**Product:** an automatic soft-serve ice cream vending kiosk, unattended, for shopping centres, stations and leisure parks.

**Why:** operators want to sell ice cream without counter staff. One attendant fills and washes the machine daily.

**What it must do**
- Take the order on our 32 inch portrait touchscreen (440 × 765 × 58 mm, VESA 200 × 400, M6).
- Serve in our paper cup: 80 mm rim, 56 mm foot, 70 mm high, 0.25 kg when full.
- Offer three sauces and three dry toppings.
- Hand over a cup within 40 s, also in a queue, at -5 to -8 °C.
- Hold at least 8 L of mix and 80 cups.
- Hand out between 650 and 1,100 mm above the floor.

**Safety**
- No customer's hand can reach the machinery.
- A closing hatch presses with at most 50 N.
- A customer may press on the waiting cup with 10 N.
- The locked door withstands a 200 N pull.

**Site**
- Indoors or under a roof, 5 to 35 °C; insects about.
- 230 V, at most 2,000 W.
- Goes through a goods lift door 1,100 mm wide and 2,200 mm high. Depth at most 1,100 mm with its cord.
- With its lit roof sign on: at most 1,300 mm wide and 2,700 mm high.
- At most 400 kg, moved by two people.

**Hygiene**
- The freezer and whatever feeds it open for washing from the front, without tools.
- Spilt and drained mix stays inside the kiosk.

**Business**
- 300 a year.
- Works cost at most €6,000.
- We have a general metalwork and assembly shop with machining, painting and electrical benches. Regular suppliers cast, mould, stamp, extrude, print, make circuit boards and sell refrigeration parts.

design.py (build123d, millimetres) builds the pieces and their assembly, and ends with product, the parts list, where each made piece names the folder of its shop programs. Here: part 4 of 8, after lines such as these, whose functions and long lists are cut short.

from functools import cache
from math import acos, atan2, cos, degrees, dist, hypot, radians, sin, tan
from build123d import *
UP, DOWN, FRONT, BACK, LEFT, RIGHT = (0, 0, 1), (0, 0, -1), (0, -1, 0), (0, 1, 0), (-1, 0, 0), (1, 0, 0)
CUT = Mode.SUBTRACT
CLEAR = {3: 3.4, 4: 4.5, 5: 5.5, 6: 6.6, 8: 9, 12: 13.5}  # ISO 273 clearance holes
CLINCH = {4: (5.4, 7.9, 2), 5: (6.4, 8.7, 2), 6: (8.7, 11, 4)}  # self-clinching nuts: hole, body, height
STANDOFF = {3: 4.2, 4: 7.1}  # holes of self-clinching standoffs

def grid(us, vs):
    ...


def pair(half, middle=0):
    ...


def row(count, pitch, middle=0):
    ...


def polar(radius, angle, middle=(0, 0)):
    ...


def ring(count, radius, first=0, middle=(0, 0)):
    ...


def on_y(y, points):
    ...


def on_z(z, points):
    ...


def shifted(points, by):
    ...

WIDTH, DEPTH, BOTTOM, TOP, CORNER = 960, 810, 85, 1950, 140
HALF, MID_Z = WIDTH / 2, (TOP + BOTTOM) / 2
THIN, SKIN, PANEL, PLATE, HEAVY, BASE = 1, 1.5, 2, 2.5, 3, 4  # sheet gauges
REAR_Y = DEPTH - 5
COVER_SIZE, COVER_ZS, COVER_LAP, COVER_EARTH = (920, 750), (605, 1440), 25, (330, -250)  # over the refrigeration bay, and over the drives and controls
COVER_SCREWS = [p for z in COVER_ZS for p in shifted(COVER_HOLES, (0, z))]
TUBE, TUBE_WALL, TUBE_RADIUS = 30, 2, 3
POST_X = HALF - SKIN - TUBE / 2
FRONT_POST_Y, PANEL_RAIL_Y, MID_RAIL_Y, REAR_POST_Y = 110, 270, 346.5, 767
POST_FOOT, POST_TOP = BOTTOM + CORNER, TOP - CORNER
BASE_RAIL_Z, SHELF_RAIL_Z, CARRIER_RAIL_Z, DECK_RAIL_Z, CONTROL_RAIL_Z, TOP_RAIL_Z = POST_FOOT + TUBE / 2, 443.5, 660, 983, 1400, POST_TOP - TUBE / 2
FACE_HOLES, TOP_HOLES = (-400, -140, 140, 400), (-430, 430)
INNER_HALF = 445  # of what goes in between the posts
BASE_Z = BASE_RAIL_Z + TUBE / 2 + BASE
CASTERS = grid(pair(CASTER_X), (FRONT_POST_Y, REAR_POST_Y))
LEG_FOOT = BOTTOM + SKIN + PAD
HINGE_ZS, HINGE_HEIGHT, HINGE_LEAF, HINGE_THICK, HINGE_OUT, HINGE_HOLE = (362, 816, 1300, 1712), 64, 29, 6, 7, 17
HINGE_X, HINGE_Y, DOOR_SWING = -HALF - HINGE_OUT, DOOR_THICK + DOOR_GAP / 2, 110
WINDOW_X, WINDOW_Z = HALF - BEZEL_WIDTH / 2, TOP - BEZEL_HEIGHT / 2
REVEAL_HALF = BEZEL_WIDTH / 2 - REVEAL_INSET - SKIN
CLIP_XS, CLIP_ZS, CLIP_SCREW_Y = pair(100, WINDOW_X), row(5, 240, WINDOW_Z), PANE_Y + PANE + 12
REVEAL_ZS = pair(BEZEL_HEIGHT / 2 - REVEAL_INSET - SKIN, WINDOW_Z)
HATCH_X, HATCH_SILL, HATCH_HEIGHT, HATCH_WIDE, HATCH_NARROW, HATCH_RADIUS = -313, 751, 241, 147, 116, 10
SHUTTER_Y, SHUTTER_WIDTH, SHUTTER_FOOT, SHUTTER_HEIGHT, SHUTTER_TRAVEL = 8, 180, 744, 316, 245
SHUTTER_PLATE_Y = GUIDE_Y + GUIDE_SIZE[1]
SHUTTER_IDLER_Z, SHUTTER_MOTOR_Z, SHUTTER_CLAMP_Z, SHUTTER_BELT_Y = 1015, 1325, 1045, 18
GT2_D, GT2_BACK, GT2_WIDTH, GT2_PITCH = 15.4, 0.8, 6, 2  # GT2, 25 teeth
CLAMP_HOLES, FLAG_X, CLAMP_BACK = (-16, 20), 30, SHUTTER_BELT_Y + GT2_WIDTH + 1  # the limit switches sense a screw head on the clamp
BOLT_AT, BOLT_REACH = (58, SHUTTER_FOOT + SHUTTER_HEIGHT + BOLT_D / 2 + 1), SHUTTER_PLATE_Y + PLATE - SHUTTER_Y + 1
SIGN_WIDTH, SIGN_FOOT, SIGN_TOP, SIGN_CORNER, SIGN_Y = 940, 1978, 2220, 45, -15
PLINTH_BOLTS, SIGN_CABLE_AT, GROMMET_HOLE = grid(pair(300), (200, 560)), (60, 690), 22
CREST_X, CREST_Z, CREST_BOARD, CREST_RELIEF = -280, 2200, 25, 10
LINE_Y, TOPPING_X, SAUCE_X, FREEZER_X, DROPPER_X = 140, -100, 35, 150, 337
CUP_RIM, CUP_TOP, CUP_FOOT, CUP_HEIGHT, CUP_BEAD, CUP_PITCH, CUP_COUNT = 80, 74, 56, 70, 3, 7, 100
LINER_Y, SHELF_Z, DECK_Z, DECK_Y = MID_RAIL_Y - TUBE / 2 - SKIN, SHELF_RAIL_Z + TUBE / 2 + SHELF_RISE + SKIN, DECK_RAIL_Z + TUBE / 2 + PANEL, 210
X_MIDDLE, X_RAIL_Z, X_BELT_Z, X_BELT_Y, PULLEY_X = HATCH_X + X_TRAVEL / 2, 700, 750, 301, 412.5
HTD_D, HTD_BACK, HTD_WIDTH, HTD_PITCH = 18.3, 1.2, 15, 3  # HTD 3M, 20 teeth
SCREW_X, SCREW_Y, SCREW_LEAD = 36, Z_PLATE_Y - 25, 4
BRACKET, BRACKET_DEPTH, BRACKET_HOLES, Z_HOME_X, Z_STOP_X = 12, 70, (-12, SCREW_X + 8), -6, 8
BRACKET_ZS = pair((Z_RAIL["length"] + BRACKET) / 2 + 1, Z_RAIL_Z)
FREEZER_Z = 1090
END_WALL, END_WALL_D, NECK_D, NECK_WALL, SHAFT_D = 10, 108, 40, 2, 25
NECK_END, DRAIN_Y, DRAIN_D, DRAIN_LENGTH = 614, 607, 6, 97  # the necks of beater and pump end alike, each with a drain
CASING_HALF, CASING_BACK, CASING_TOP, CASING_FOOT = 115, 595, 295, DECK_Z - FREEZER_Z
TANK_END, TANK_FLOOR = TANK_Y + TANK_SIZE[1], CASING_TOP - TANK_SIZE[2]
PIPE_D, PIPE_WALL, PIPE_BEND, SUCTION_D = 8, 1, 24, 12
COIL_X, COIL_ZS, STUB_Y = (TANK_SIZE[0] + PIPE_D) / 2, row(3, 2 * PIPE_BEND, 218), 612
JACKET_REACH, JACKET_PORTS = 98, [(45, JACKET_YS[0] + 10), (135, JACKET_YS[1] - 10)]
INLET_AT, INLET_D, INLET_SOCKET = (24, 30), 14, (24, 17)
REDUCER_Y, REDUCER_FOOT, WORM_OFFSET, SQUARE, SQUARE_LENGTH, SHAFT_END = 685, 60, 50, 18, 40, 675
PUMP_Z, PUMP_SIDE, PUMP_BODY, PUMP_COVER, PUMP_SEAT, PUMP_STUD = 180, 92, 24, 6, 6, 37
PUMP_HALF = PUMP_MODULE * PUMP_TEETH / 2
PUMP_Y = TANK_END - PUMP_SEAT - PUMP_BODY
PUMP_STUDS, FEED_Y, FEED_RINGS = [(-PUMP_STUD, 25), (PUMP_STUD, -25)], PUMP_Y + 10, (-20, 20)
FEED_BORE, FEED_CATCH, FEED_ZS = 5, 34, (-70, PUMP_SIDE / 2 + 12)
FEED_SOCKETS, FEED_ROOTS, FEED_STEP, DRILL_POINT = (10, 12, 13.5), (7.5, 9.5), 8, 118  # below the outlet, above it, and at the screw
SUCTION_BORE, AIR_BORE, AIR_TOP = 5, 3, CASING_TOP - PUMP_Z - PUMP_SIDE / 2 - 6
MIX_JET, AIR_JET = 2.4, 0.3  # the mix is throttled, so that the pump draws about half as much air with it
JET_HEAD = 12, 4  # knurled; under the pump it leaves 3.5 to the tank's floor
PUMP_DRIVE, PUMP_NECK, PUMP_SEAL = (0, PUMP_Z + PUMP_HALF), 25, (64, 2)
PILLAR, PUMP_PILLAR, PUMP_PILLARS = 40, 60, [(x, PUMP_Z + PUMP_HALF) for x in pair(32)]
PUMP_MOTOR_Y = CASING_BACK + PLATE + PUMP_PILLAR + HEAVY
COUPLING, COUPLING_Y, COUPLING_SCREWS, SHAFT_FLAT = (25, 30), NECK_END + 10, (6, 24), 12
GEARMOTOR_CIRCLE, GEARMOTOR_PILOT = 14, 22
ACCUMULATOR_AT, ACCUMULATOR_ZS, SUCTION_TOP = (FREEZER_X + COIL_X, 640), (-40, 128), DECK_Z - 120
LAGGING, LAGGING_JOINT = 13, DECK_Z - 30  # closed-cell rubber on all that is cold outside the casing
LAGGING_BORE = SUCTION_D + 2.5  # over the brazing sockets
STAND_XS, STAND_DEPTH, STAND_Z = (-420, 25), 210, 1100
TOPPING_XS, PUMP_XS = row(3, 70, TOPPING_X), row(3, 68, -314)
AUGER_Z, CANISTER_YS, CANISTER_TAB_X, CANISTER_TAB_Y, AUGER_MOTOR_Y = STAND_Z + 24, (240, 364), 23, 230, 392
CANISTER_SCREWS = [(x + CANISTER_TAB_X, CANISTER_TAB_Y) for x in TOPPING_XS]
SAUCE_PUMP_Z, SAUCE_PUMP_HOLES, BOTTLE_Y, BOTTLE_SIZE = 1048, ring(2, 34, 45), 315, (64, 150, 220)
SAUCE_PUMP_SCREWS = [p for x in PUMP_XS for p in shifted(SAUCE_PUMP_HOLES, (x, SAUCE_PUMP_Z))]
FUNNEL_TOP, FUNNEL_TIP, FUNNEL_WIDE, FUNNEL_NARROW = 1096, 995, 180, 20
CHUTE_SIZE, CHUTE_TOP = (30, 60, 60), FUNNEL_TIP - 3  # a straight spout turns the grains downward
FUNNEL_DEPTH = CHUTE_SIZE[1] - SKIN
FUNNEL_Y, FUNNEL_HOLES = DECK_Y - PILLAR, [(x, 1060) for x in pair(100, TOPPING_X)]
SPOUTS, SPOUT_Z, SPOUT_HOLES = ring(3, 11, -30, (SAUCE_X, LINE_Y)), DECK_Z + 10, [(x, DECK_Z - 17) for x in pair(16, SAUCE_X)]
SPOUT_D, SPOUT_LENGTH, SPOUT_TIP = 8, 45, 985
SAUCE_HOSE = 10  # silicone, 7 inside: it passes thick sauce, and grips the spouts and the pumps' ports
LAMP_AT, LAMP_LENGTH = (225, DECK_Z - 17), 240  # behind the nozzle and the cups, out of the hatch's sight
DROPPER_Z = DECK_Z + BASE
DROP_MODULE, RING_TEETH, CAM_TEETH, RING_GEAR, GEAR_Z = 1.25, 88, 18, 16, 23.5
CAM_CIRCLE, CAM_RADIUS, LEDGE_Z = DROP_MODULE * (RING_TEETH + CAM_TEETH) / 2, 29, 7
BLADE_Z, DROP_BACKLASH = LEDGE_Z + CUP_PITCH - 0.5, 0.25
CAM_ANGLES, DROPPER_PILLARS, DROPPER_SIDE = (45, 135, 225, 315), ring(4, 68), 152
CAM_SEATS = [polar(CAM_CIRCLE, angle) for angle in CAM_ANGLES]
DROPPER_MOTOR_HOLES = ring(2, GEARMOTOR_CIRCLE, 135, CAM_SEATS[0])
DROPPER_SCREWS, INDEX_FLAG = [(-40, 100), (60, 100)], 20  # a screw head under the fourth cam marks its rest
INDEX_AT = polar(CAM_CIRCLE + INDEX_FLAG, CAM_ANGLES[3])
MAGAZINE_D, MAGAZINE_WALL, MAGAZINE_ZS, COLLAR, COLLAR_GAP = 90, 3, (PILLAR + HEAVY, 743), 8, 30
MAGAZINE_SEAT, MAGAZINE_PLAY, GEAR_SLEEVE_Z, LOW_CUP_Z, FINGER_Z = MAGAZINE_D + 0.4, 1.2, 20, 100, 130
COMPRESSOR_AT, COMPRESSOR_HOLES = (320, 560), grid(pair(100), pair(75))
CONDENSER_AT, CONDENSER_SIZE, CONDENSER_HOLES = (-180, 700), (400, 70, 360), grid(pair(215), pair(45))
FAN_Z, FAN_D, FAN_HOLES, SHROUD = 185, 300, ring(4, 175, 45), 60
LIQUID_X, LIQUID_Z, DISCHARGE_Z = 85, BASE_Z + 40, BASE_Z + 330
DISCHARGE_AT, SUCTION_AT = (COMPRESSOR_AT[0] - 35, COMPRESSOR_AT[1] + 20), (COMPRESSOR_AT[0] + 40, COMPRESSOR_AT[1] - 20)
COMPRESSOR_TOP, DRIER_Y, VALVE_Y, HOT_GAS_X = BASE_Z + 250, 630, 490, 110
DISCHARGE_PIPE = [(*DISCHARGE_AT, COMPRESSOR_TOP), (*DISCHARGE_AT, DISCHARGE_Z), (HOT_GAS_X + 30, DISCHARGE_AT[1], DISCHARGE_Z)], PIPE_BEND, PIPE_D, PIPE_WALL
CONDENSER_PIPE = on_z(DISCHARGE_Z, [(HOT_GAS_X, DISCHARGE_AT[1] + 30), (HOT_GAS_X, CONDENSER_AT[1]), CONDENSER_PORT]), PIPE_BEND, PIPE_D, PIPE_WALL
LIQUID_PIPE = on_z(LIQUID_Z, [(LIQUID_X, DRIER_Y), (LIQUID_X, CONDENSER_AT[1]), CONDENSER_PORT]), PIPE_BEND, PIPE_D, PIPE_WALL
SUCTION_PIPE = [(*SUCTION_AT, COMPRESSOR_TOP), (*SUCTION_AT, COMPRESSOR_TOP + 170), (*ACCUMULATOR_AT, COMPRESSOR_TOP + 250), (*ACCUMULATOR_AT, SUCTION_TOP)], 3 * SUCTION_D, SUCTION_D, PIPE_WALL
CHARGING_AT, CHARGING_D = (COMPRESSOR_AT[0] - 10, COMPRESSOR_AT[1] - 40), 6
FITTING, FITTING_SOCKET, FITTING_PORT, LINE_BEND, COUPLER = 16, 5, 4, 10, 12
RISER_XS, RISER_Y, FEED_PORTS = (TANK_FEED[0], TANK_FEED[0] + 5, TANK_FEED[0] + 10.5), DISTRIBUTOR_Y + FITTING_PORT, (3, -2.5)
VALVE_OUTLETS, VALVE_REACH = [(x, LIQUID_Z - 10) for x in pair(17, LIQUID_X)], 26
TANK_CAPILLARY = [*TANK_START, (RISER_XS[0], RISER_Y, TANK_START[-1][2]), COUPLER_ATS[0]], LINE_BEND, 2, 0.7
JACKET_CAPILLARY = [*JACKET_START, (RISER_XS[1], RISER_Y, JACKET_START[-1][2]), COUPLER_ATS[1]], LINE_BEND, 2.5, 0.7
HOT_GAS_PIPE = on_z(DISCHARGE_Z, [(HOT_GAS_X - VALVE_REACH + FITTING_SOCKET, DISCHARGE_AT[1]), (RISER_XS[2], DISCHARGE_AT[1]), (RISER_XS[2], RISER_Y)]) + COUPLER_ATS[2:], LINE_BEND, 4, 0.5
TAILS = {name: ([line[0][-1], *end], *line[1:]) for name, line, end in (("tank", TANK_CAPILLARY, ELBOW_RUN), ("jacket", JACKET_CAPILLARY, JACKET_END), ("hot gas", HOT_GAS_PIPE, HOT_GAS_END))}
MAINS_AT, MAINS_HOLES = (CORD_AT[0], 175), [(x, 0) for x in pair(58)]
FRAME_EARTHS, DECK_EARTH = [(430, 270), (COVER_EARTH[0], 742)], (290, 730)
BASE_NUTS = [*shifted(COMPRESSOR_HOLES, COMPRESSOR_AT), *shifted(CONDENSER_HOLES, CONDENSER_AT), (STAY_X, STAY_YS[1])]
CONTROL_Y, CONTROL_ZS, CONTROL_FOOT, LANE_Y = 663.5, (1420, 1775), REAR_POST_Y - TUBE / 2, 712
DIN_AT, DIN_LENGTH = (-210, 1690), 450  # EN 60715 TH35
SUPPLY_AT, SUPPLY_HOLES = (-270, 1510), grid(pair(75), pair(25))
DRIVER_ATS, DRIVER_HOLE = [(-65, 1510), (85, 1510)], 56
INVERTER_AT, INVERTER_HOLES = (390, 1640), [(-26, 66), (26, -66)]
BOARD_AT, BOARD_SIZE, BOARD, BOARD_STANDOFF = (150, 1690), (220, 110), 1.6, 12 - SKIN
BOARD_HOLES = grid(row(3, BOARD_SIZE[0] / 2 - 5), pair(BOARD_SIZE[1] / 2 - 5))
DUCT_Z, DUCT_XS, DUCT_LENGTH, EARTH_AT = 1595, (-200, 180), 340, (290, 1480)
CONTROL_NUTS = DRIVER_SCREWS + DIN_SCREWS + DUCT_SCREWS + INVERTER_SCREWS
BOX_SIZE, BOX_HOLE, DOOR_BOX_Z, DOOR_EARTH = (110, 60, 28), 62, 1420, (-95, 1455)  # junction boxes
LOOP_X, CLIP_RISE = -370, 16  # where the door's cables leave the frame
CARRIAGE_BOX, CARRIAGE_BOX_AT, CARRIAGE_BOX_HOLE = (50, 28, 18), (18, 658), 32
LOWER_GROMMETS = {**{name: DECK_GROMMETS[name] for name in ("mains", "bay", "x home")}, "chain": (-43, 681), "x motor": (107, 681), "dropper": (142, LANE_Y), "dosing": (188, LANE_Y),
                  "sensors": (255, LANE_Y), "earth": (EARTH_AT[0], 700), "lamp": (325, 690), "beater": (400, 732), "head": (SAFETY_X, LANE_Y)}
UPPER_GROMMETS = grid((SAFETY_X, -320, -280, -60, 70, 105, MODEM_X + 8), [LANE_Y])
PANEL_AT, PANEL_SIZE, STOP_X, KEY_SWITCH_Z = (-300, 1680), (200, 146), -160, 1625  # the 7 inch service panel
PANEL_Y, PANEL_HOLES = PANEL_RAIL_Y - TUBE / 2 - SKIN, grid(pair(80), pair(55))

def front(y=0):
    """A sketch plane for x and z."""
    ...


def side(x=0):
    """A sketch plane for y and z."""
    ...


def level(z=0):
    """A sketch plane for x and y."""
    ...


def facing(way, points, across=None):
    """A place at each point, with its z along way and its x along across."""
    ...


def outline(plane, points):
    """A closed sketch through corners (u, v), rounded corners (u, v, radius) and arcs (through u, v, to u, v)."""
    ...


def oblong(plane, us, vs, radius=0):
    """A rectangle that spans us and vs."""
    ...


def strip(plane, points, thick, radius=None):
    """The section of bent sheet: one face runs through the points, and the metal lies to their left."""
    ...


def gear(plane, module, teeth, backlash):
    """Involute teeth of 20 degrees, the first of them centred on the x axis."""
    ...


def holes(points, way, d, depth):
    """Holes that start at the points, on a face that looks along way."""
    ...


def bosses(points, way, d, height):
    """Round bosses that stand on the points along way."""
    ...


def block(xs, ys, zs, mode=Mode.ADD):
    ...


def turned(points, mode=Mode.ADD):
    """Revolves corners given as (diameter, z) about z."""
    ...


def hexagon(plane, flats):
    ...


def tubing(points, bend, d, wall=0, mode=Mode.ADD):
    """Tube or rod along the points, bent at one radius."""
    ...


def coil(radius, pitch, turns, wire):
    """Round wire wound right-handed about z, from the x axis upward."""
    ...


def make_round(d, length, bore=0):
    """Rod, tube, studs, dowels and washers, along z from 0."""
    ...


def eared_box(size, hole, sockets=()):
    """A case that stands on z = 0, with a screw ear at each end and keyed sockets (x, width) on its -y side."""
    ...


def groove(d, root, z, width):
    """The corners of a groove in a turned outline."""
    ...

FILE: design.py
def make_pump_neck():
    near, z = TANK_END + SKIN, PUMP_DRIVE[1]
    with BuildPart() as neck:
        bosses([(0, near, z)], BACK, PUMP_NECK, NECK_END - near)
        holes([(0, near, z)], FRONT, PUMP_NECK - 2 * NECK_WALL, NECK_END - near)
        holes([(0, DRAIN_Y, z - PUMP_NECK / 2)], DOWN, DRAIN_D + 0.1, 2 * NECK_WALL)
    return neck.part


def make_pump_motor_plate():
    with BuildPart() as plate:
        extrude(oblong(front(), pair(40), pair(20), 5), HEAVY, dir=BACK)
        holes([(0, 0, 0)], FRONT, GEARMOTOR_PILOT + 0.3, HEAVY)
        holes(on_y(0, ring(2, GEARMOTOR_CIRCLE, 90)), FRONT, CLEAR[3], HEAVY)
        holes(on_y(0, [(x, 0) for x, _ in PUMP_PILLARS]), FRONT, 6, HEAVY)  # the motor is lined up with the fitted pump
    return plate.part


def make_feed_tube():
    """A check valve screws into its foot and a relief valve into its head; the mix enters under the step, and a screw in the top groove holds the tube down."""
    (narrow, wide), (foot, top), seat = (d - 0.1 for d in FEED_SOCKETS[:2]), FEED_ZS, PUMP_SIDE / 2
    lower = groove(narrow, FEED_ROOTS[0], FEED_RINGS[0], 2)
    upper = groove(wide, FEED_ROOTS[1], FEED_RINGS[1], 2) + groove(wide, FEED_ROOTS[1], FEED_CATCH, 4.4)
    with BuildPart() as tube:
        turned([(0, foot), (8.4, foot), (narrow, foot + 3), *lower, (narrow, FEED_STEP), (wide, FEED_STEP + 2), *upper, (wide, seat), (16, seat), (16, top - 1), (14, top), (0, top)])
        holes([(0, 0, foot)], DOWN, FEED_BORE, top - foot)
        holes([(0, 0, foot)], DOWN, 6, 10.5)
        holes([(0, 0, top)], UP, 8, 13)
        holes([(-narrow / 2, 0, 0)], LEFT, 3.5, narrow / 2)
    return tube.part


def make_check_valve():
    with BuildPart() as valve:
        turned([(3.5, -6), (6, -6), (6, 0), (8, 0), (8, 14), (3.5, 14)])
    return valve.part


def make_relief_valve():
    with BuildPart() as valve:
        bosses([(0, 0, 0)], UP, 16, 8)  # knurled
        turned([(0, -8), (8, -8), (8, 0), (12, 0), (12, 26), (10, 28), (0, 28)])
        holes([(0, 0, -8)], DOWN, 4, 6)
        holes([(6, 0, 14)], RIGHT, 3, 12)
    return valve.part


def make_thumb_screw(length):
    """DIN 653 M4, from its tip."""
    with BuildPart() as screw:
        turned([(0, 0), (3.2, 0), (4, 0.4), (4, length), (16, length), (16, length + 3.5), (0, length + 3.5)])
    return screw.part


def make_air_tube():
    """Its knurled foot is pressed into the pump."""
    with BuildPart() as tube:
        turned([(AIR_BORE, -10), (SUCTION_BORE - 0.6, -10), (SUCTION_BORE + 0.1, -9.5), (SUCTION_BORE + 0.1, 0), (8, 0), (8, AIR_TOP), (AIR_BORE, AIR_TOP)])
        holes([(0, 0, AIR_TOP)], UP, 4, 9)
    return tube.part


def make_air_jet():
    with BuildPart() as jet:
        bosses([(0, 0, 0)], UP, *JET_HEAD)
        bosses([(0, 0, 0)], DOWN, 4, 5)
        holes([(0, 0, -5)], DOWN, 2, 8)
        holes([(0, 0, 4)], UP, AIR_JET, 1)
    return jet.part


def make_mix_jet():
    with BuildPart() as jet:
        bosses([(0, 0, 0)], UP, *JET_HEAD)
        bosses([(0, 0, 0)], DOWN, 6, 6)
        holes([(0, 0, JET_HEAD[1])], UP, MIX_JET, JET_HEAD[1] + 6)
    return jet.part


# Toppings and sauces


def make_dosing_stand():
    far = DECK_Y + STAND_DEPTH
    pumps = [(x, SAUCE_PUMP_Z) for x in PUMP_XS]
    with BuildPart() as stand:
        extrude(strip(side(STAND_XS[0]), [(far, DECK_Z), (far, STAND_Z), (DECK_Y, STAND_Z), (DECK_Y, DECK_Z)], PANEL), STAND_XS[1] - STAND_XS[0], dir=RIGHT)
        holes(on_y(DECK_Y, pumps), FRONT, 39, PANEL)
        holes(on_y(far, pumps), BACK, GROMMET_HOLE, PANEL)
        holes(on_y(DECK_Y, SAUCE_PUMP_SCREWS + FUNNEL_HOLES), FRONT, CLINCH[4][0], PANEL)
        holes(on_z(STAND_Z, CANISTER_SCREWS), UP, CLINCH[4][0], PANEL)
    return stand.part


def make_auger_bracket():
    with BuildPart() as bracket:
        extrude(strip(side(), [(-24, STAND_Z), (0, STAND_Z), (0, AUGER_Z + 24)], PANEL), 105, both=True)
        for x in TOPPING_XS:
            holes([(x - TOPPING_X, 0, AUGER_Z)], BACK, GEARMOTOR_PILOT + 0.3, PANEL)
            holes(on_y(0, ring(2, GEARMOTOR_CIRCLE, 0, (x - TOPPING_X, AUGER_Z))), BACK, CLEAR[3], PANEL)
    return bracket.part


def make_bottle_fence():
    xs, near = (PUMP_XS[0] - 36, PUMP_XS[2] + 36), BOTTLE_Y - BOTTLE_SIZE[1] / 2 - 4
    with BuildPart() as fence:
        extrude(strip(level(), [(xs[0], near + BOTTLE_SIZE[1]), (xs[0], near), (xs[1], near), (xs[1], near + BOTTLE_SIZE[1])], SKIN), 50, dir=UP)
    return fence.part


def make_canister():
    """About the auger's axis, at the door's face."""
    (near, far), foot = CANISTER_YS, STAND_Z - AUGER_Z
    with BuildPart() as box:
        extrude(outline(front(near), [(-22, foot), (22, foot), (22, 10), (33, 50), (33, 270), (-33, 270), (-33, 50), (-22, 10)]), far - near, dir=BACK)
        bosses([(0, near, 0)], FRONT, 32, near - LINE_Y + 16)
        block(pair(14), (LINE_Y - 16, LINE_Y + 20), (-16, 0))
        block(pair(30), (CANISTER_TAB_Y - 8, near), (foot, foot + 3))
        extrude(outline(front(near + 2), [(-14, 0), (0, -14, 14, 0), (31, 50), (31, 270), (-31, 270), (-31, 50)]), far - near - 8, dir=BACK, mode=CUT)
        holes([(0, near + 4, 0)], BACK, 28, near + 4 - LINE_Y + 13)
        holes([(0, far, 0)], BACK, 14.2, 8)
        block(pair(11), pair(11, LINE_Y), (-20, -5), CUT)
        holes(on_z(foot + 3, [(CANISTER_TAB_X, CANISTER_TAB_Y)]), UP, CLEAR[4], 3)
    return box.part


def make_canister_lid():
    with BuildPart() as lid:
        block(pair(34.5), pair((CANISTER_YS[1] - CANISTER_YS[0]) / 2 + 1.5), (-10, 2))
        block(pair(33), pair((CANISTER_YS[1] - CANISTER_YS[0]) / 2), (-10, 0), CUT)
    return lid.part


def make_spout_flap():
    with BuildPart() as flap:
        block(pair(12), (-13, 18), (-17, -16))
    return flap.part


def make_auger():
    """Along z, from the rear of its socket."""
    length, wall = AUGER_MOTOR_Y - 6 - LINE_Y - 6, AUGER_MOTOR_Y - 6 - CANISTER_YS[1]
    with BuildPart() as auger:
        with Locations((0, 0, wall + 14)):
            add(make_auger_flight())
        turned([(0, 0), (18, 0), (18, wall - 0.2), (14, wall - 0.2), (14, wall + 6.2), (22, wall + 6.2), (22, wall + 16), (6, wall + 16), (6, length), (0, length)])
        extrude(outline(level(), [(3.05, -2.75), (3.05, 2.75), (-4.1, 0, 3.05, -2.75)]), 15, dir=UP, mode=CUT)
    return auger.part


def make_auger_flight():
    with BuildPart() as flight:
        coil(10, 25, 8, 4)
    return flight.part


def make_funnel_back():
    wide, z = FUNNEL_WIDE / 2, FUNNEL_HOLES[0][1]
    edge = [(CHUTE_SIZE[0] / 2, CHUTE_TOP), (wide + 20, z - 14, 5), (wide + 20, FUNNEL_TOP, 5)]
    with BuildPart() as back:
        extrude(outline(front(), edge + [(-x, *rest) for x, *rest in edge[::-1]]), SKIN, dir=FRONT)
        holes(on_y(0, shifted(FUNNEL_HOLES, (-TOPPING_X, 0))), BACK, CLEAR[4], SKIN)
    return back.part


def make_funnel_front():
    wide, narrow = FUNNEL_WIDE / 2, FUNNEL_NARROW / 2
    with BuildPart() as face:
        extrude(outline(front(), [(-narrow, FUNNEL_TIP), (-narrow, CHUTE_TOP), (narrow, CHUTE_TOP), (narrow, FUNNEL_TIP), (wide, FUNNEL_TOP), (-wide, FUNNEL_TOP)]), SKIN, dir=BACK)
        for hand in (-1, 1):
            foot, head = Vector(hand * narrow, 0, FUNNEL_TIP), Vector(hand * wide, 0, FUNNEL_TOP)
            start, along = (foot, head - foot) if hand > 0 else (head, foot - head)
            extrude(strip(Plane(start, along.cross(Vector(FRONT)), along), [(-1, 0), (3 * SKIN, 0), (3 * SKIN, FUNNEL_DEPTH)], SKIN), along.length, dir=along)
    return face.part


def make_funnel_spout():
    width, depth, length = CHUTE_SIZE
    with BuildPart() as tube:
        with BuildSketch():
            RectangleRounded(width, depth, 2 * SKIN)
            RectangleRounded(width - 2 * SKIN, depth - 2 * SKIN, SKIN, mode=CUT)
        extrude(amount=-length)
    return tube.part


def make_sauce_pump():
    with BuildPart() as pump:
        extrude(oblong(level(), pair(31), pair(31), 7), 3, dir=UP)
        turned([(0, -75), (37, -75), (37, 3), (54, 3), (54, 30), (50, 32), (0, 32)])
        bosses([(x, 15, 17) for x in pair(14)], BACK, 8, 24)
        holes([(0, 0, 28)], UP, 44, 22)
        holes([(0, 0, 6)], UP, 8.1, 20)
        holes(on_z(3, SAUCE_PUMP_HOLES), UP, CLEAR[4], 3)
    return pump.part


def make_sauce_rotor():
    with BuildPart() as rotor:
        turned([(0, -13), (8, -13), (8, 6.1), (36, 6.1), (36, 9), (8, 9), (8, 25), (36, 25), (36, 27.9), (0, 27.9)])
        bosses(on_z(9, ring(3, 13)), UP, 13, 16)
    return rotor.part


def make_bottle():
    width, depth, height = BOTTLE_SIZE
    with BuildPart() as bottle:
        extrude(oblong(level(), pair(width / 2), pair(depth / 2), 12), height, dir=UP)
        bosses([(0, -40, height)], UP, 42, 22)
        extrude(oblong(level(1.5), pair(width / 2 - 1.5), pair(depth / 2 - 1.5), 10.5), height - 3, dir=UP, mode=CUT)
        holes([(0, -40, height + 22)], UP, SAUCE_HOSE + 1, 24)
    return bottle.part


def make_spout_bracket():
    with BuildPart() as bracket:
        extrude(strip(side(SAUCE_X), [(DECK_Y, DECK_Z - 28), (DECK_Y, SPOUT_Z), (LINE_Y - 18, SPOUT_Z)], PANEL), 25, both=True)
        holes(on_z(SPOUT_Z, SPOUTS), UP, SPOUT_D + 0.2, PANEL)
        holes(on_y(DECK_Y, SPOUT_HOLES), BACK, CLEAR[4], PANEL)
    return bracket.part


def make_spout():
    return make_round(SPOUT_D, SPOUT_LENGTH, SPOUT_D - 2 * PIPE_WALL)


def make_uv_lamp():
    with BuildPart() as lamp:
        extrude(oblong(level(), pair(LAMP_LENGTH / 2 + 18), pair(10), 3), 2, dir=UP)
        for x in pair(LAMP_LENGTH / 2 - 6):
            block(pair(6, x), pair(10), (2, 24))
        bosses([(-LAMP_LENGTH / 2, 0, 14)], RIGHT, 16, LAMP_LENGTH)
        holes(on_z(2, grid(pair(LAMP_LENGTH / 2 + 10), [0])), UP, CLEAR[4], 2)
    return lamp.part


# Cup dropper


def make_dropper_base():
    half = DROPPER_SIDE / 2
    with BuildPart() as base:
        extrude(outline(level(), [(-half, -half, 20), (half, -half, 20), (half, 114, 8), (-56, 114, 8), (-56, 64, 4), (-half, 64, 8)]), BASE, dir=DOWN)
        holes([(0, 0, 0)], UP, CUP_RIM + 6, BASE)
        holes(on_z(0, CAM_SEATS), UP, 8.3, BASE)
        holes(on_z(0, DROPPER_PILLARS), UP, 4, BASE)
        holes(on_z(0, DROPPER_SCREWS), UP, CLEAR[5], BASE)
        holes([(*INDEX_AT, 0)], UP, 8, BASE)
    return base.part


def make_dropper_top():
    half, top = DROPPER_SIDE / 2, PILLAR + HEAVY
    with BuildPart() as plate:
        extrude(oblong(level(PILLAR), pair(half), (-half, 64), 12), HEAVY, dir=UP)
        extrude(strip(side(), [(60, PILLAR), (half + 14, PILLAR), (half + 14, LOW_CUP_Z + 12)], HEAVY), 16, both=True)
        holes([(0, 0, top)], UP, MAGAZINE_SEAT, HEAVY)
        holes(on_z(top, CAM_SEATS), UP, 14.3, HEAVY)
        holes(on_z(top, DROPPER_MOTOR_HOLES), UP, CLEAR[3], HEAVY)
        holes(on_z(top, DROPPER_PILLARS), UP, CLEAR[4], HEAVY)
        holes([(0, half + 14, LOW_CUP_Z)], BACK, 8, HEAVY)
    return plate.part


def make_motor_spacer():
    with BuildPart() as spacer:
        bosses([(0, 0, 0)], UP, 38, HEAVY)
        holes([(0, 0, 0)], DOWN, GEARMOTOR_PILOT + 0.3, HEAVY)
        holes(on_z(0, ring(2, GEARMOTOR_CIRCLE, 135)), DOWN, CLEAR[3], HEAVY)
    return spacer.part


def sector(z, first, last):
    return outline(level(z), [(0, 0), polar(CAM_RADIUS, first), polar(CAM_RADIUS, (first + last) / 2) + polar(CAM_RADIUS, last)])


def make_scroll_cam():
    """The stack rests on the blade at +x. In one turn it drops to the ledge, the blade slides in above the lowest bead, and the ramp pushes that cup off."""
    under = BLADE_Z - 3
    with BuildPart() as cam:
        extrude(sector(BLADE_Z, -90, 90), BLADE_Z - 4, dir=DOWN)
        extrude(outline(side(), [(30, BLADE_Z - 0.9), (30, BLADE_Z - 2.1), (18, under), (-12, under - 5), (-14, under - 5), (-14, under), (-30, under), (-30, BLADE_Z), (20, BLADE_Z)]), 30, both=True, mode=Mode.INTERSECT)
        turned([(0, -BASE), (7, -BASE), (8, 0.5 - BASE), (8, 0), (18, 0), (18, GEAR_Z - 3), (36, GEAR_Z - 3), (36, GEAR_Z - 0.2), (18, GEAR_Z - 0.2), (18, PILLAR - 0.5), (14, PILLAR - 0.5), (14, PILLAR + HEAVY - 0.5), (0, PILLAR + HEAVY - 0.5)])
        extrude(gear(level(GEAR_Z), DROP_MODULE, CAM_TEETH, DROP_BACKLASH), RING_GEAR - 2, dir=UP)
        extrude(sector(LEDGE_Z, 75, 305), 3, dir=DOWN)
        holes([(-INDEX_FLAG, 0, LEDGE_Z)], UP, CLEAR[4], 3)
        extrude(outline(level(PILLAR + HEAVY), [(3.1, -2.75), (3.1, 2.75), (-4.15, 0, 3.1, -2.75)]), 18, dir=DOWN, mode=CUT)
    return cam.part


def make_ring_gear():
    with BuildPart() as wheel:
        extrude(gear(level(), DROP_MODULE, RING_TEETH, DROP_BACKLASH), RING_GEAR, dir=UP)
        holes([(0, 0, 0)], DOWN, MAGAZINE_SEAT, RING_GEAR)
    return wheel.part


def make_gear_sleeve():
    """The ring gear turns round it, and the magazine stands on it."""
    bore, length = MAGAZINE_D - 2 * MAGAZINE_WALL, MAGAZINE_ZS[0] - GEAR_SLEEVE_Z
    with BuildPart() as sleeve:
        turned([(bore, 0), (MAGAZINE_D - 2, 0), (MAGAZINE_D, 1), (MAGAZINE_D, length), (bore + 2, length), (bore, length - 3)])
    return sleeve.part


def make_magazine():
    """It lifts out of its collars to be filled; two fingers hold the cups through its holes."""
    with BuildPart() as tube:
        add(make_round(MAGAZINE_D, MAGAZINE_ZS[1] - MAGAZINE_ZS[0], MAGAZINE_D - 2 * MAGAZINE_WALL))
        holes([(MAGAZINE_D / 2, 0, FINGER_Z - MAGAZINE_ZS[0])], RIGHT, 25, MAGAZINE_D)
    return tube.part


def make_magazine_collar():
    """Open toward the dropper's motor."""
    inner, outer = (MAGAZINE_D + MAGAZINE_PLAY) / 2, 76
    with BuildPart() as collar:
        extrude(outline(level(), [polar(inner, 78), polar(outer, 78), polar(outer, 225) + polar(outer, 12), polar(inner, 12), polar(inner, 225) + polar(inner, 78)]), COLLAR, dir=UP)
        holes(on_z(0, DROPPER_PILLARS), DOWN, CLEAR[4], COLLAR)
    return collar.part


def make_magazine_cap():
    bore = MAGAZINE_D - 2 * MAGAZINE_WALL - 0.5
    with BuildPart() as cap:
        turned([(0, 3), (MAGAZINE_D + 2, 3), (MAGAZINE_D + 4, 2), (MAGAZINE_D + 4, 0), (bore, 0), (bore, -7), (bore - 2, -8), (0, -8)])
    return cap.part


# Refrigeration


def socket(point, way, d, length=20):
    """A brazing socket whose floor lies at the point."""
    bosses([tuple(Vector(point) - Vector(way) * length)], way, d + 2.4, length + 8)
    holes([tuple(Vector(point) + Vector(way) * 8)], way, d + 0.1, 8)
    holes([point], way, d - 2, length - 2)


def make_compressor():
    top = COMPRESSOR_TOP - BASE_Z
    with BuildPart() as shell:
        extrude(oblong(level(18), pair(118), pair(93), 18), 3, dir=UP)
        turned([(0, 21), (190, 21, 35), (190, 130), (198, 130), (198, 140), (190, 140), (190, top - 15, 60), (0, top - 15)])
        block(pair(35), (-125, -85), (60, 130))
        for at, d in ((DISCHARGE_AT, PIPE_D), (SUCTION_AT, SUCTION_D), (CHARGING_AT, CHARGING_D)):
            socket((at[0] - COMPRESSOR_AT[0], at[1] - COMPRESSOR_AT[1], top), UP, d, 25)
        holes(on_z(21, COMPRESSOR_HOLES), UP, 16, 3)
    return shell.part


def make_compressor_mount():
    with BuildPart() as mount:
        turned([(CLEAR[6], 0), (30, 0), (30, 18), (16, 18), (16, 21), (24, 21), (24, 26), (CLEAR[6], 26)])
    return mount.part


def make_condenser():
    width, depth, height = CONDENSER_SIZE
    with BuildPart() as coil_block:
        block(pair(width / 2 + 26), pair(56), (0, 2))
        block(pair(width / 2 - 2), pair(depth / 2 - 6), (8, height - 8))
        for x in pair(width / 2 - 1):
            block(pair(1, x), pair(depth / 2), (0, height))
        with Locations((0, depth / 4, height / 2)), GridLocations(8, 0, 48, 1):
            Box(1, depth / 2, height - 16)  # fins
        block(pair(width / 2 - 30), (-depth / 2 - SHROUD, 0), (8, height - 8))
        holes([(0, -depth / 2 - SHROUD, FAN_Z)], FRONT, FAN_D + 8, SHROUD)
        holes(on_y(-depth / 2 - SHROUD, shifted(FAN_HOLES, (0, FAN_Z))), FRONT, 5, 10)
        holes(on_z(2, CONDENSER_HOLES), UP, 7, 2)
        for z in (LIQUID_Z, DISCHARGE_Z):
            socket((width / 2 + 15, 0, z - BASE_Z), RIGHT, PIPE_D, 15)
    return coil_block.part


def make_fan_motor():
    """The guard's feet lie on z = 0, and the motor stands off toward +z."""
    with BuildPart() as fan:
        turned([(8.1, 4), (90, 4), (90, 70), (70, 80), (0, 80), (0, 50.1), (50.6, 50.1), (50.6, 19.9), (8.1, 19.9)])
        for radius in row(9, 12, 104):
            turned([(2 * radius - 2, 4), (2 * radius + 2, 4), (2 * radius + 2, 6), (2 * radius - 2, 6)])
        for angle in (45, 135, 225, 315):
            extrude(oblong(level().rotated((0, 0, angle)), (40, 183), pair(7)), 5, dir=UP)
        holes(on_z(5, FAN_HOLES), UP, CLEAR[5], 5)
    return fan.part


def make_fan_blades():
    with BuildPart() as rotor:
        turned([(0, -42), (60, -42), (60, -8), (8, -8), (8, 20), (50, 20), (50, 50), (0, 50)])
        for angle in row(5, 72):
            blade = (Rot(0, 0, angle) * Pos(0, 0, -25) * Rot(22, 0, 0))
            extrude(outline(Plane(blade), [(24, -14), (135, -48, 15), (148, 10, 15), (130, 48, 15), (24, 14)]), 0.6, both=True)
    return rotor.part


def make_discharge_pipe():
    with BuildPart() as pipe:
        tubing(*DISCHARGE_PIPE)
    return pipe.part


def make_condenser_pipe():
    with BuildPart() as pipe:
        tubing(*CONDENSER_PIPE)
    return pipe.part


def make_liquid_pipe():
    with BuildPart() as pipe:
        tubing(*LIQUID_PIPE)
    return pipe.part


def make_suction_pipe():
    with BuildPart() as pipe:
        tubing(*SUCTION_PIPE)
    return pipe.part


def make_tank_capillary():
    with BuildPart() as pipe:
        tubing(*TANK_CAPILLARY)
    return pipe.part


def make_jacket_capillary():
    with BuildPart() as pipe:
        tubing(*JACKET_CAPILLARY)
    return pipe.part


def make_hot_gas_pipe():
    with BuildPart() as pipe:
        tubing(*HOT_GAS_PIPE)
    return pipe.part


def make_tail(name):
    with BuildPart() as pipe:
        tubing(*TAILS[name])
    return pipe.part


def make_coupler(name):
    d = TAILS[name][2]
    with BuildPart() as sleeve:
        turned([(d + 0.1, -COUPLER / 2), (d + 1.7, -COUPLER / 2), (d + 1.7, COUPLER / 2), (d + 0.1, COUPLER / 2)])
    return sleeve.part


def make_suction_lagging():
    """Slit, and glued shut round the pipe once that is brazed."""
    corners, bend, *_ = SUCTION_PIPE
    with BuildPart() as sleeve:
        tubing([(*SUCTION_AT, COMPRESSOR_TOP - 15), *corners[1:-1], (*ACCUMULATOR_AT, LAGGING_JOINT)], bend, LAGGING_BORE + 2 * LAGGING, LAGGING)
    return sleeve.part

def line_socket(mouth, way, line):
    """A brazing socket for a thin line, and the passage behind it."""
    *_, d, wall = line
    holes([mouth], way, d + 0.1, FITTING_SOCKET)
    holes([mouth], way, d - 2 * wall, FITTING / 2 + 1)


def fitting():
    """A brass block on the end of a stub, which comes from the front and ends at the origin."""
    block(pair(FITTING / 2), (-8, 10), pair(FITTING / 2))
    holes([(0, -8, 0)], FRONT, PIPE_D + 0.1, 8)
    holes([(0, 0, 0)], FRONT, PIPE_D - 2 * PIPE_WALL, 7)


def make_distributor():
    with BuildPart() as body:
        fitting()
        for z, line in zip(FEED_PORTS, (JACKET_CAPILLARY, HOT_GAS_PIPE)):
            line_socket((-FITTING / 2, FITTING_PORT, z), LEFT, line)
    return body.part


def make_capillary_elbow():
    with BuildPart() as body:
        fitting()
        line_socket((0, FITTING_PORT, -FITTING / 2), DOWN, TANK_CAPILLARY)
    return body.part


def make_charging_valve():
    """1/4 inch SAE flare, with its cap."""
    with BuildPart() as valve:
        turned([(CHARGING_D - 2, 0), (CHARGING_D, 0), (CHARGING_D, 45), (11, 45), (11, 56), (14, 56), (14, 68), (0, 68), (0, 45), (CHARGING_D - 2, 45)])
    return valve.part


def make_hot_gas_valve():
    with BuildPart() as valve:
        block(pair(12), pair(12), (-12, 14))
        socket((30, 0, 0), RIGHT, PIPE_D)
        socket((0, 30, 0), BACK, PIPE_D)
        bosses([(0, 0, 14)], UP, 12, 45)
        bosses([(-12, 0, 0)], LEFT, 8, VALVE_REACH - 12)
        line_socket((-VALVE_REACH, 0, 0), LEFT, HOT_GAS_PIPE)
    return valve.part


def make_valve_coil():
    with BuildPart() as winding:
        extrude(oblong(level(), pair(15), (-26, 15), 5), 36, dir=UP)
        holes([(0, 0, 0)], DOWN, 12, 36)
    return winding.part


def make_drier():
    """Along z, from the floor of its inlet socket to the tip of its outlet."""
    length = DRIER_Y - VALVE_Y - 30
    with BuildPart() as drier:
        turned([(0, 8), (10, 8), (25, 20), (25, length - 30), (PIPE_D, length - 18), (PIPE_D, length), (0, length)])
        socket((0, 0, 0), DOWN, PIPE_D, 12)
    return drier.part


def make_twin_valve():
    rise = LIQUID_Z - BASE_Z
    with BuildPart() as valve:
        extrude(oblong(level(), pair(50), pair(12), 3), 2, dir=UP)
        block(pair(30), pair(12), (2, rise + 12))
        socket((0, 30, rise), BACK, PIPE_D)
        bosses(on_z(rise + 12, grid(pair(17), [0])), UP, 12, 45)
        for (x, z), line in zip(shifted(VALVE_OUTLETS, (-LIQUID_X, -BASE_Z)), (TANK_CAPILLARY, JACKET_CAPILLARY)):
            bosses([(x, -12, z)], FRONT, 6, VALVE_REACH - 12)
            line_socket((x, -VALVE_REACH, z), FRONT, line)
        holes(on_z(2, grid(pair(42), [0])), UP, CLEAR[4], 2)
    return valve.part


def make_accumulator():
    """About its own axis, at the height of the cylinder's."""
    (low, high), foot = ACCUMULATOR_ZS, SUCTION_TOP - FREEZER_Z
    across, z = polar(JACKET_REACH, JACKET_PORTS[0][0], (FREEZER_X - ACCUMULATOR_AT[0], 0))
    with BuildPart() as vessel:
        turned([(0, low), (14, low), (40, low + 18), (40, high - 23), (20, high - 10), (0, high - 10)])
        socket((0, 0, foot), DOWN, SUCTION_D, low - foot + 10)
        socket((0, 0, high), UP, PIPE_D, 15)
        tubing([(-10, 0, z), (across, 0, z), (across, STUB_Y - ACCUMULATOR_AT[1] + 10, z)], 14, PIPE_D)
        socket((across, STUB_Y - ACCUMULATOR_AT[1], z), FRONT, PIPE_D, 12)
    return vessel.part


def make_regulator():
    """Keeps the tank's coil at about minus 3 C while the jacket runs far colder, so that no mix freezes on the tank's walls."""
    with BuildPart() as valve:
        bosses([(0, -14, 0)], BACK, 26, 45)
        extrude(hexagon(front(31), 19), 16, dir=BACK)
        bosses([(0, 0, 0)], DOWN, PIPE_D, COIL_ZS[0] - ACCUMULATOR_ZS[1])
        socket((0, STUB_Y - ACCUMULATOR_AT[1], 0), FRONT, PIPE_D, 15)
    return valve.part


def make_accumulator_lagging():
    (low, high), foot, top, casing = ACCUMULATOR_ZS, LAGGING_JOINT - FREEZER_Z, COIL_ZS[0], CASING_BACK + PLATE - ACCUMULATOR_AT[1]
    across, z = polar(JACKET_REACH, JACKET_PORTS[0][0], (FREEZER_X - ACCUMULATOR_AT[0], 0))
    neck, body, stub = LAGGING_BORE + 2 * LAGGING, 40 + 2 * LAGGING + 4, PIPE_D + 2.6
    with BuildPart() as wrap:
        turned([(0, foot), (neck, foot), (neck, low - 18), (body, low), (body, top), (0, top)])
        bosses([(0, casing, top)], BACK, 26 + 2 * LAGGING + 4, 47 + LAGGING - casing)
        bosses([(across, casing, z)], BACK, PIPE_D + 2 * LAGGING, -casing)
        turned([(0, foot), (LAGGING_BORE, foot), (LAGGING_BORE, low), (40.2, low + 17), (40.2, high - 22), (20.2, high - 9), (stub, high - 9), (stub, top), (0, top)], CUT)
        holes([(0, -14, top)], FRONT, 26.2, 61)
        holes([(0, casing, top)], FRONT, stub, -casing)
        tubing([(0, 0, z), (across, 0, z), (across, casing, z)], 14, stub, mode=CUT)
    return wrap.part


# Electrics


def make_mains_box():
    with BuildPart() as box:
        extrude(oblong(level(), pair(48), pair(45), 5), 130, dir=UP)
        extrude(oblong(level(), pair(MAINS_HOLES[1][0] + 8), pair(12), 3), 2, dir=UP)
        block(pair(20), (-55, -45), (50, 95))
        holes(on_z(2, MAINS_HOLES), UP, CLEAR[4], 2)
        holes([(0, 0, 0)], DOWN, 32, 20)
    return box.part


def make_junction_box():
    with BuildPart() as box:
        eared_box(BOX_SIZE, BOX_HOLE)
    return box.part


def make_carriage_box():
    with BuildPart() as box:
        eared_box(CARRIAGE_BOX, CARRIAGE_BOX_HOLE)
    return box.part


def make_cable_clip():
    """The cables run along x."""
    with BuildPart() as clip:
        extrude(oblong(level(), pair(11), pair(11), 2), 2, dir=UP)
        block(pair(4), pair(4), (2, CLIP_RISE))
        bosses([(-4, 0, CLIP_RISE)], RIGHT, 22, 8)
        holes([(-4, 0, CLIP_RISE)], LEFT, 19, 8)
    return clip.part


def make_mains_plug():
    """CEE 7/7; the cord leaves at z = 0."""
    with BuildPart() as plug:
        turned([(0, 0), (14, 0), (16, 20), (37, 30), (37, 58), (0, 58)])
        bosses(on_z(58, grid(pair(9.5), [0])), UP, 4.8, 19)
    return plug.part


def make_control_plate():
    low, high = CONTROL_ZS
    hat = [(CONTROL_FOOT, CONTROL_RAIL_Z - TUBE / 2), (CONTROL_FOOT, low), (CONTROL_Y, low), (CONTROL_Y, high), (CONTROL_FOOT, high), (CONTROL_FOOT, POST_TOP)]
    with BuildPart() as plate:
        extrude(strip(side(), hat, SKIN), INNER_HALF - 2, both=True)
        extrude(strip(level(low + 2), [(INNER_HALF, CONTROL_FOOT), (INNER_HALF, CONTROL_Y), (-INNER_HALF, CONTROL_Y), (-INNER_HALF, CONTROL_FOOT)], SKIN), high - low - 4, dir=UP)
        holes(on_y(CONTROL_FOOT, grid(FACE_HOLES, (CONTROL_RAIL_Z, TOP_RAIL_Z))), BACK, CLEAR[6], SKIN)
        holes(on_y(CONTROL_Y, shifted(SUPPLY_HOLES, SUPPLY_AT)), BACK, CLEAR[4], SKIN)
        holes(on_y(CONTROL_Y, CONTROL_NUTS), BACK, CLINCH[4][0], SKIN)
        holes(on_y(CONTROL_Y, [EARTH_AT]), BACK, 4, SKIN)
        holes(on_y(CONTROL_Y, shifted(BOARD_HOLES, BOARD_AT)), BACK, STANDOFF[3], SKIN)
        holes(on_z(low, LOWER_GROMMETS.values()), UP, GROMMET_HOLE, SKIN)
        holes(on_z(high, UPPER_GROMMETS), DOWN, GROMMET_HOLE, SKIN)
    return plate.part


def make_din_rail():
    with BuildPart() as rail:
        extrude(outline(side(), [(-17.5, 7.5), (-17.5, 6.5), (-13.5, 6.5), (-13.5, 0), (13.5, 0), (13.5, 6.5), (17.5, 6.5), (17.5, 7.5), (12.5, 7.5), (12.5, 1), (-12.5, 1), (-12.5, 7.5)]), DIN_LENGTH / 2, both=True)
        holes(on_z(1, grid(pair(DIN_LENGTH / 2 - 8), [0])), UP, CLEAR[4], 1)
    return rail.part


def din_module(width, height, depth, poles):
    """A case with its terminals, clipped on a TH35 rail whose foot is z = 0."""
    block(pair(width / 2), pair(height / 2), (5, depth - 18))
    block(pair(width / 2), pair(height / 2 - 16), (5, depth))
    block(pair(width), pair(17.5), (6.5, 7.5), CUT)
    block(pair(width), pair(17), (4, 6.5), CUT)
    holes(on_z(depth - 18, grid(row(poles, width / poles), pair(height / 2 - 8))), UP, 4, 5)


def make_plc():
    with BuildPart() as case:
        din_module(220, 90, 82, 26)
    return case.part


def make_contactor():
    with BuildPart() as case:
        din_module(45, 78, 90, 4)
    return case.part


def make_safety_relay():
    with BuildPart() as case:
        din_module(22.5, 90, 100, 3)
    return case.part


def make_modem():
    with BuildPart() as case:
        din_module(30, 90, 70, 3)
    return case.part


def make_terminals():
    with BuildPart() as case:
        din_module(104, 60, 58, 13)
    return case.part


def make_supply():
    with BuildPart() as case:
        block(pair(107.5), pair(57.5), (0, 30))
        block((92, 108), pair(48), (16, 31), CUT)
        holes([(-40, 0, 30)], UP, 56, 3)
        holes(on_z(0, SUPPLY_HOLES), DOWN, 4, 5)
    return case.part


def make_stepper_driver():
    with BuildPart() as case:
        eared_box((96, 75, 34), DRIVER_HOLE, [(-22, 30), (22, 30)])
    return case.part


def make_inverter():
    with BuildPart() as case:
        block(pair(36), pair(74), (0, 4))
        extrude(oblong(level(), pair(36), pair(58), 4), 125, dir=UP)
        block(pair(26), (0, 48), (125, 130))
        holes(on_z(4, INVERTER_HOLES), UP, CLEAR[4], 4)
    return case.part


def make_duct():
    with BuildPart() as duct:
        extrude(outline(side(), [(-16, 0), (16, 0), (16, 30), (14.5, 30), (14.5, 1.5), (-14.5, 1.5), (-14.5, 30), (-16, 30)]), DUCT_LENGTH / 2, both=True)
        with Locations((0, 0, 20)), GridLocations(20, 0, 16, 1):
            Box(8, 40, 24, mode=CUT)
        holes(on_z(1.5, grid(pair(DUCT_LENGTH / 2 - 20), [0])), UP, CLEAR[4], 1.5)
    return duct.part


def make_output_board():
    with BuildPart() as board:
        extrude(oblong(level(), pair(BOARD_SIZE[0] / 2), pair(BOARD_SIZE[1] / 2)), BOARD, dir=UP)
        holes(on_z(0, BOARD_HOLES), DOWN, 3.2, BOARD)
    return board.part


def make_panel_bracket():
    with BuildPart() as bracket:
        extrude(oblong(front(), (FACE_HOLES[0] - 20, FACE_HOLES[1] + 20), (PANEL_AT[1] - 85, TOP_RAIL_Z + 12), 10), SKIN, dir=BACK)
        holes(on_y(0, grid(FACE_HOLES[:2], [TOP_RAIL_Z])), FRONT, CLEAR[5], SKIN)
        holes(on_y(0, shifted(PANEL_HOLES, PANEL_AT)), FRONT, CLEAR[4], SKIN)
        holes(on_y(0, [PANEL_AT]), FRONT, 40, SKIN)
        holes(on_y(0, grid([STOP_X], (PANEL_AT[1], KEY_SWITCH_Z))), FRONT, 22.3, SKIN)
    return bracket.part


def make_service_panel():
    with BuildPart() as case:
        extrude(oblong(level(), pair(PANEL_SIZE[0] / 2), pair(PANEL_SIZE[1] / 2), 12), 26, dir=UP)
        block(pair(78), pair(44), (24, 27), CUT)
        holes(on_z(0, PANEL_HOLES), DOWN, 4, 8)
    return case.part


def make_stop_button():
    """IEC 60947-5-5, for a 22 mm hole."""
    with BuildPart() as button:
        turned([(0, 28), (30, 28), (40, 24), (40, 17), (20, 17), (20, 8), (29, 8), (29, 0), (22, 0), (22, -38), (0, -38)])
    return button.part


def make_key_switch():
    """IEC 60947-5-1, for a 22 mm hole."""
    with BuildPart() as switch:
        turned([(0, 14), (20, 14), (22, 8), (29, 8), (29, 0), (22, 0), (22, -38), (0, -38)])
        block(pair(1), pair(4), (4, 14), CUT)
    return switch.part


# Where the copies stand


def spot(point, way=UP, across=None):
    return facing(way, [point], across)[0]


def within(origin, places):
    return [origin * place for place in places]


def radial(angle):
    return on_y(0, [polar(1, angle)])[0]


def on_control(at, across=LEFT):
    return spot((at[0], CONTROL_Y, at[1]), BACK, across)


SIDE_Y = (FRONT_POST_Y + REAR_POST_Y) / 2
CROSS_RAILS = [(FRONT_POST_Y, SHELF_RAIL_Z), (PANEL_RAIL_Y, TOP_RAIL_Z), (MID_RAIL_Y, CARRIER_RAIL_Z), (MID_RAIL_Y, DECK_RAIL_Z), (REAR_POST_Y, DECK_RAIL_Z), (REAR_POST_Y, CONTROL_RAIL_Z), (REAR_POST_Y, TOP_RAIL_Z)]
FACE_NUTS, TOP_NUTS = facing(FRONT, on_y(-TUBE / 2, grid(FACE_HOLES, [0]))), facing(UP, on_z(TUBE / 2, grid(TOP_HOLES, [0])))
RAIL_NUTS = {1: TOP_NUTS, 2: FACE_NUTS[:2], 3: FACE_NUTS, 4: FACE_NUTS + TOP_NUTS, 5: TOP_NUTS, 6: FACE_NUTS, 7: FACE_NUTS}  # by cross rail
CLIP_SEATS = [(Vector(x, CLIP_SCREW_Y, z), Vector(inward)) for inward, xs, zs in (  # on the reveal
    (RIGHT, [WINDOW_X - REVEAL_HALF], CLIP_ZS), (LEFT, [WINDOW_X + REVEAL_HALF], CLIP_ZS), (UP, CLIP_XS, REVEAL_ZS[:1]), (DOWN, CLIP_XS, REVEAL_ZS[1:])) for x, z in grid(xs, zs)]
SHUTTER_LIMITS = [(HATCH_X + FLAG_X, SHUTTER_CLAMP_Z + z) for z in (0, SHUTTER_TRAVEL)]
BELT_TOP = X_BELT_Z + HTD_D / 2 + HTD_BACK
KIOSK, CARRIAGE, FREEZER, DROPPER = Location(), Pos(HATCH_X, 0, 0), Pos(FREEZER_X, 0, FREEZER_Z), Pos(DROPPER_X, LINE_Y, DROPPER_Z)
VALVE, PUMP, FEED = FREEZER * Pos(0, LINE_Y, 0), FREEZER * Pos(0, PUMP_Y, PUMP_Z), FREEZER * Pos(INLET_AT[0], FEED_Y, PUMP_Z)
AIR = FREEZER * Pos(-INLET_AT[0], FEED_Y, PUMP_Z + PUMP_SIDE / 2)
INLET = FREEZER * Pos(INLET_AT[0], FEED_Y, TANK_FLOOR + SKIN - INLET_SOCKET[1])
CREST_FACE = Pos(CREST_X, SIGN_Y - CREST_BOARD, CREST_Z)
SHUTTER_DRIVE = spot((HATCH_X, SHUTTER_PLATE_Y + PLATE, SHUTTER_MOTOR_Z), FRONT)
SHUTTER_BOLT = spot((HATCH_X + BOLT_AT[0], SHUTTER_PLATE_Y + PLATE, BOLT_AT[1]), FRONT)
SHUTTER_PULLEY, SHUTTER_IDLER = facing(FRONT, on_y(SHUTTER_BELT_Y + GT2_WIDTH, grid([HATCH_X], (SHUTTER_MOTOR_Z, SHUTTER_IDLER_Z))))
X_DRIVE = spot((PULLEY_X, LINER_Y, X_BELT_Z), FRONT)
X_IDLER, X_PULLEY = facing(FRONT, on_y(X_BELT_Y + HTD_WIDTH, grid(pair(PULLEY_X), [X_BELT_Z])))
Z_DRIVE, Z_BEARING = (CARRIAGE * Pos(SCREW_X, SCREW_Y, z) for z in (BRACKET_ZS[0] - BRACKET / 2, BRACKET_ZS[1] + BRACKET / 2 - 7))
BEATER_DRIVE = FREEZER * spot((-80, REDUCER_Y, WORM_OFFSET), LEFT, FRONT)
PUMP_SHAFT = PUMP * spot((0, 0.5, PUMP_HALF), BACK, DOWN)
PUMP_COUPLING = FREEZER * spot((0, COUPLING_Y, PUMP_DRIVE[1]), BACK, DOWN)
PUMP_MOTOR = FREEZER * spot((0, PUMP_MOTOR_Y, PUMP_DRIVE[1]), FRONT, DOWN)
AUGER_DRIVES = facing(FRONT, on_y(AUGER_MOTOR_Y, grid(TOPPING_XS, [AUGER_Z])))
SAUCE_DRIVES = facing(FRONT, on_y(DECK_Y, grid(PUMP_XS, [SAUCE_PUMP_Z])))
DROPPER_DRIVE = DROPPER * spot((*CAM_SEATS[0], PILLAR + 2 * HEAVY), DOWN, (*polar(-1, CAM_ANGLES[0]), 0))
DOOR_EARTH_LUG = spot((HATCH_X + DOOR_EARTH[0], SHUTTER_PLATE_Y + PLATE, DOOR_EARTH[1]), BACK)
EARTHS = {  # the face that the lug lies on, and the sheet's thickness
    "Control plate": (on_control(EARTH_AT), SKIN),
    "Deck": (Pos(*DECK_EARTH, DECK_Z), PANEL),
    **{f"Rear cover-{k + 1}": (spot((COVER_EARTH[0], REAR_Y, COVER_EARTH[1] + z), FRONT), SKIN) for k, z in enumerate(COVER_ZS)},
}
FAN = spot((CONDENSER_AT[0], CONDENSER_AT[1] - CONDENSER_SIZE[1] / 2 - SHROUD, BASE_Z + FAN_Z), FRONT)

PLACES = {
    "Post": facing(FRONT, on_z(MID_Z, grid(pair(POST_X), (FRONT_POST_Y, REAR_POST_Y))), UP),
    "Side rail": [spot((x, SIDE_Y, z), UP, BACK if x > 0 else FRONT) * Rot(180, 0, 0) for z in (BASE_RAIL_Z, CARRIER_RAIL_Z, DECK_RAIL_Z, TOP_RAIL_Z) for x in pair(POST_X)],
    "Base rail": [Pos(0, y, BASE_RAIL_Z) for y in (FRONT_POST_Y, REAR_POST_Y)],
    "Cross rail": [Pos(0, y, z) for y, z in CROSS_RAILS],
    "Leg": facing(FRONT, on_z((LEG_FOOT + POST_FOOT) / 2, [*CASTERS, (0, FRONT_POST_Y)]), UP),
    "Caster plate": facing(UP, on_z(BOTTOM + SKIN, CASTERS)),
    "Cabinet hinge pad": [Pos(SKIN - HALF, HINGE_Y + HINGE_HOLE, z) for z in HINGE_ZS],
    "Rail nut": [Pos(0, *CROSS_RAILS[rail - 1]) * place for rail, places in RAIL_NUTS.items() for place in places],
    "Cover nut": facing(FRONT, on_y(REAR_Y - SKIN, COVER_SCREWS)),
    "Base nut": facing(DOWN, on_z(BASE_Z - BASE, BASE_NUTS)),
    "Rear cover": [Pos(0, REAR_Y, z) for z in COVER_ZS],
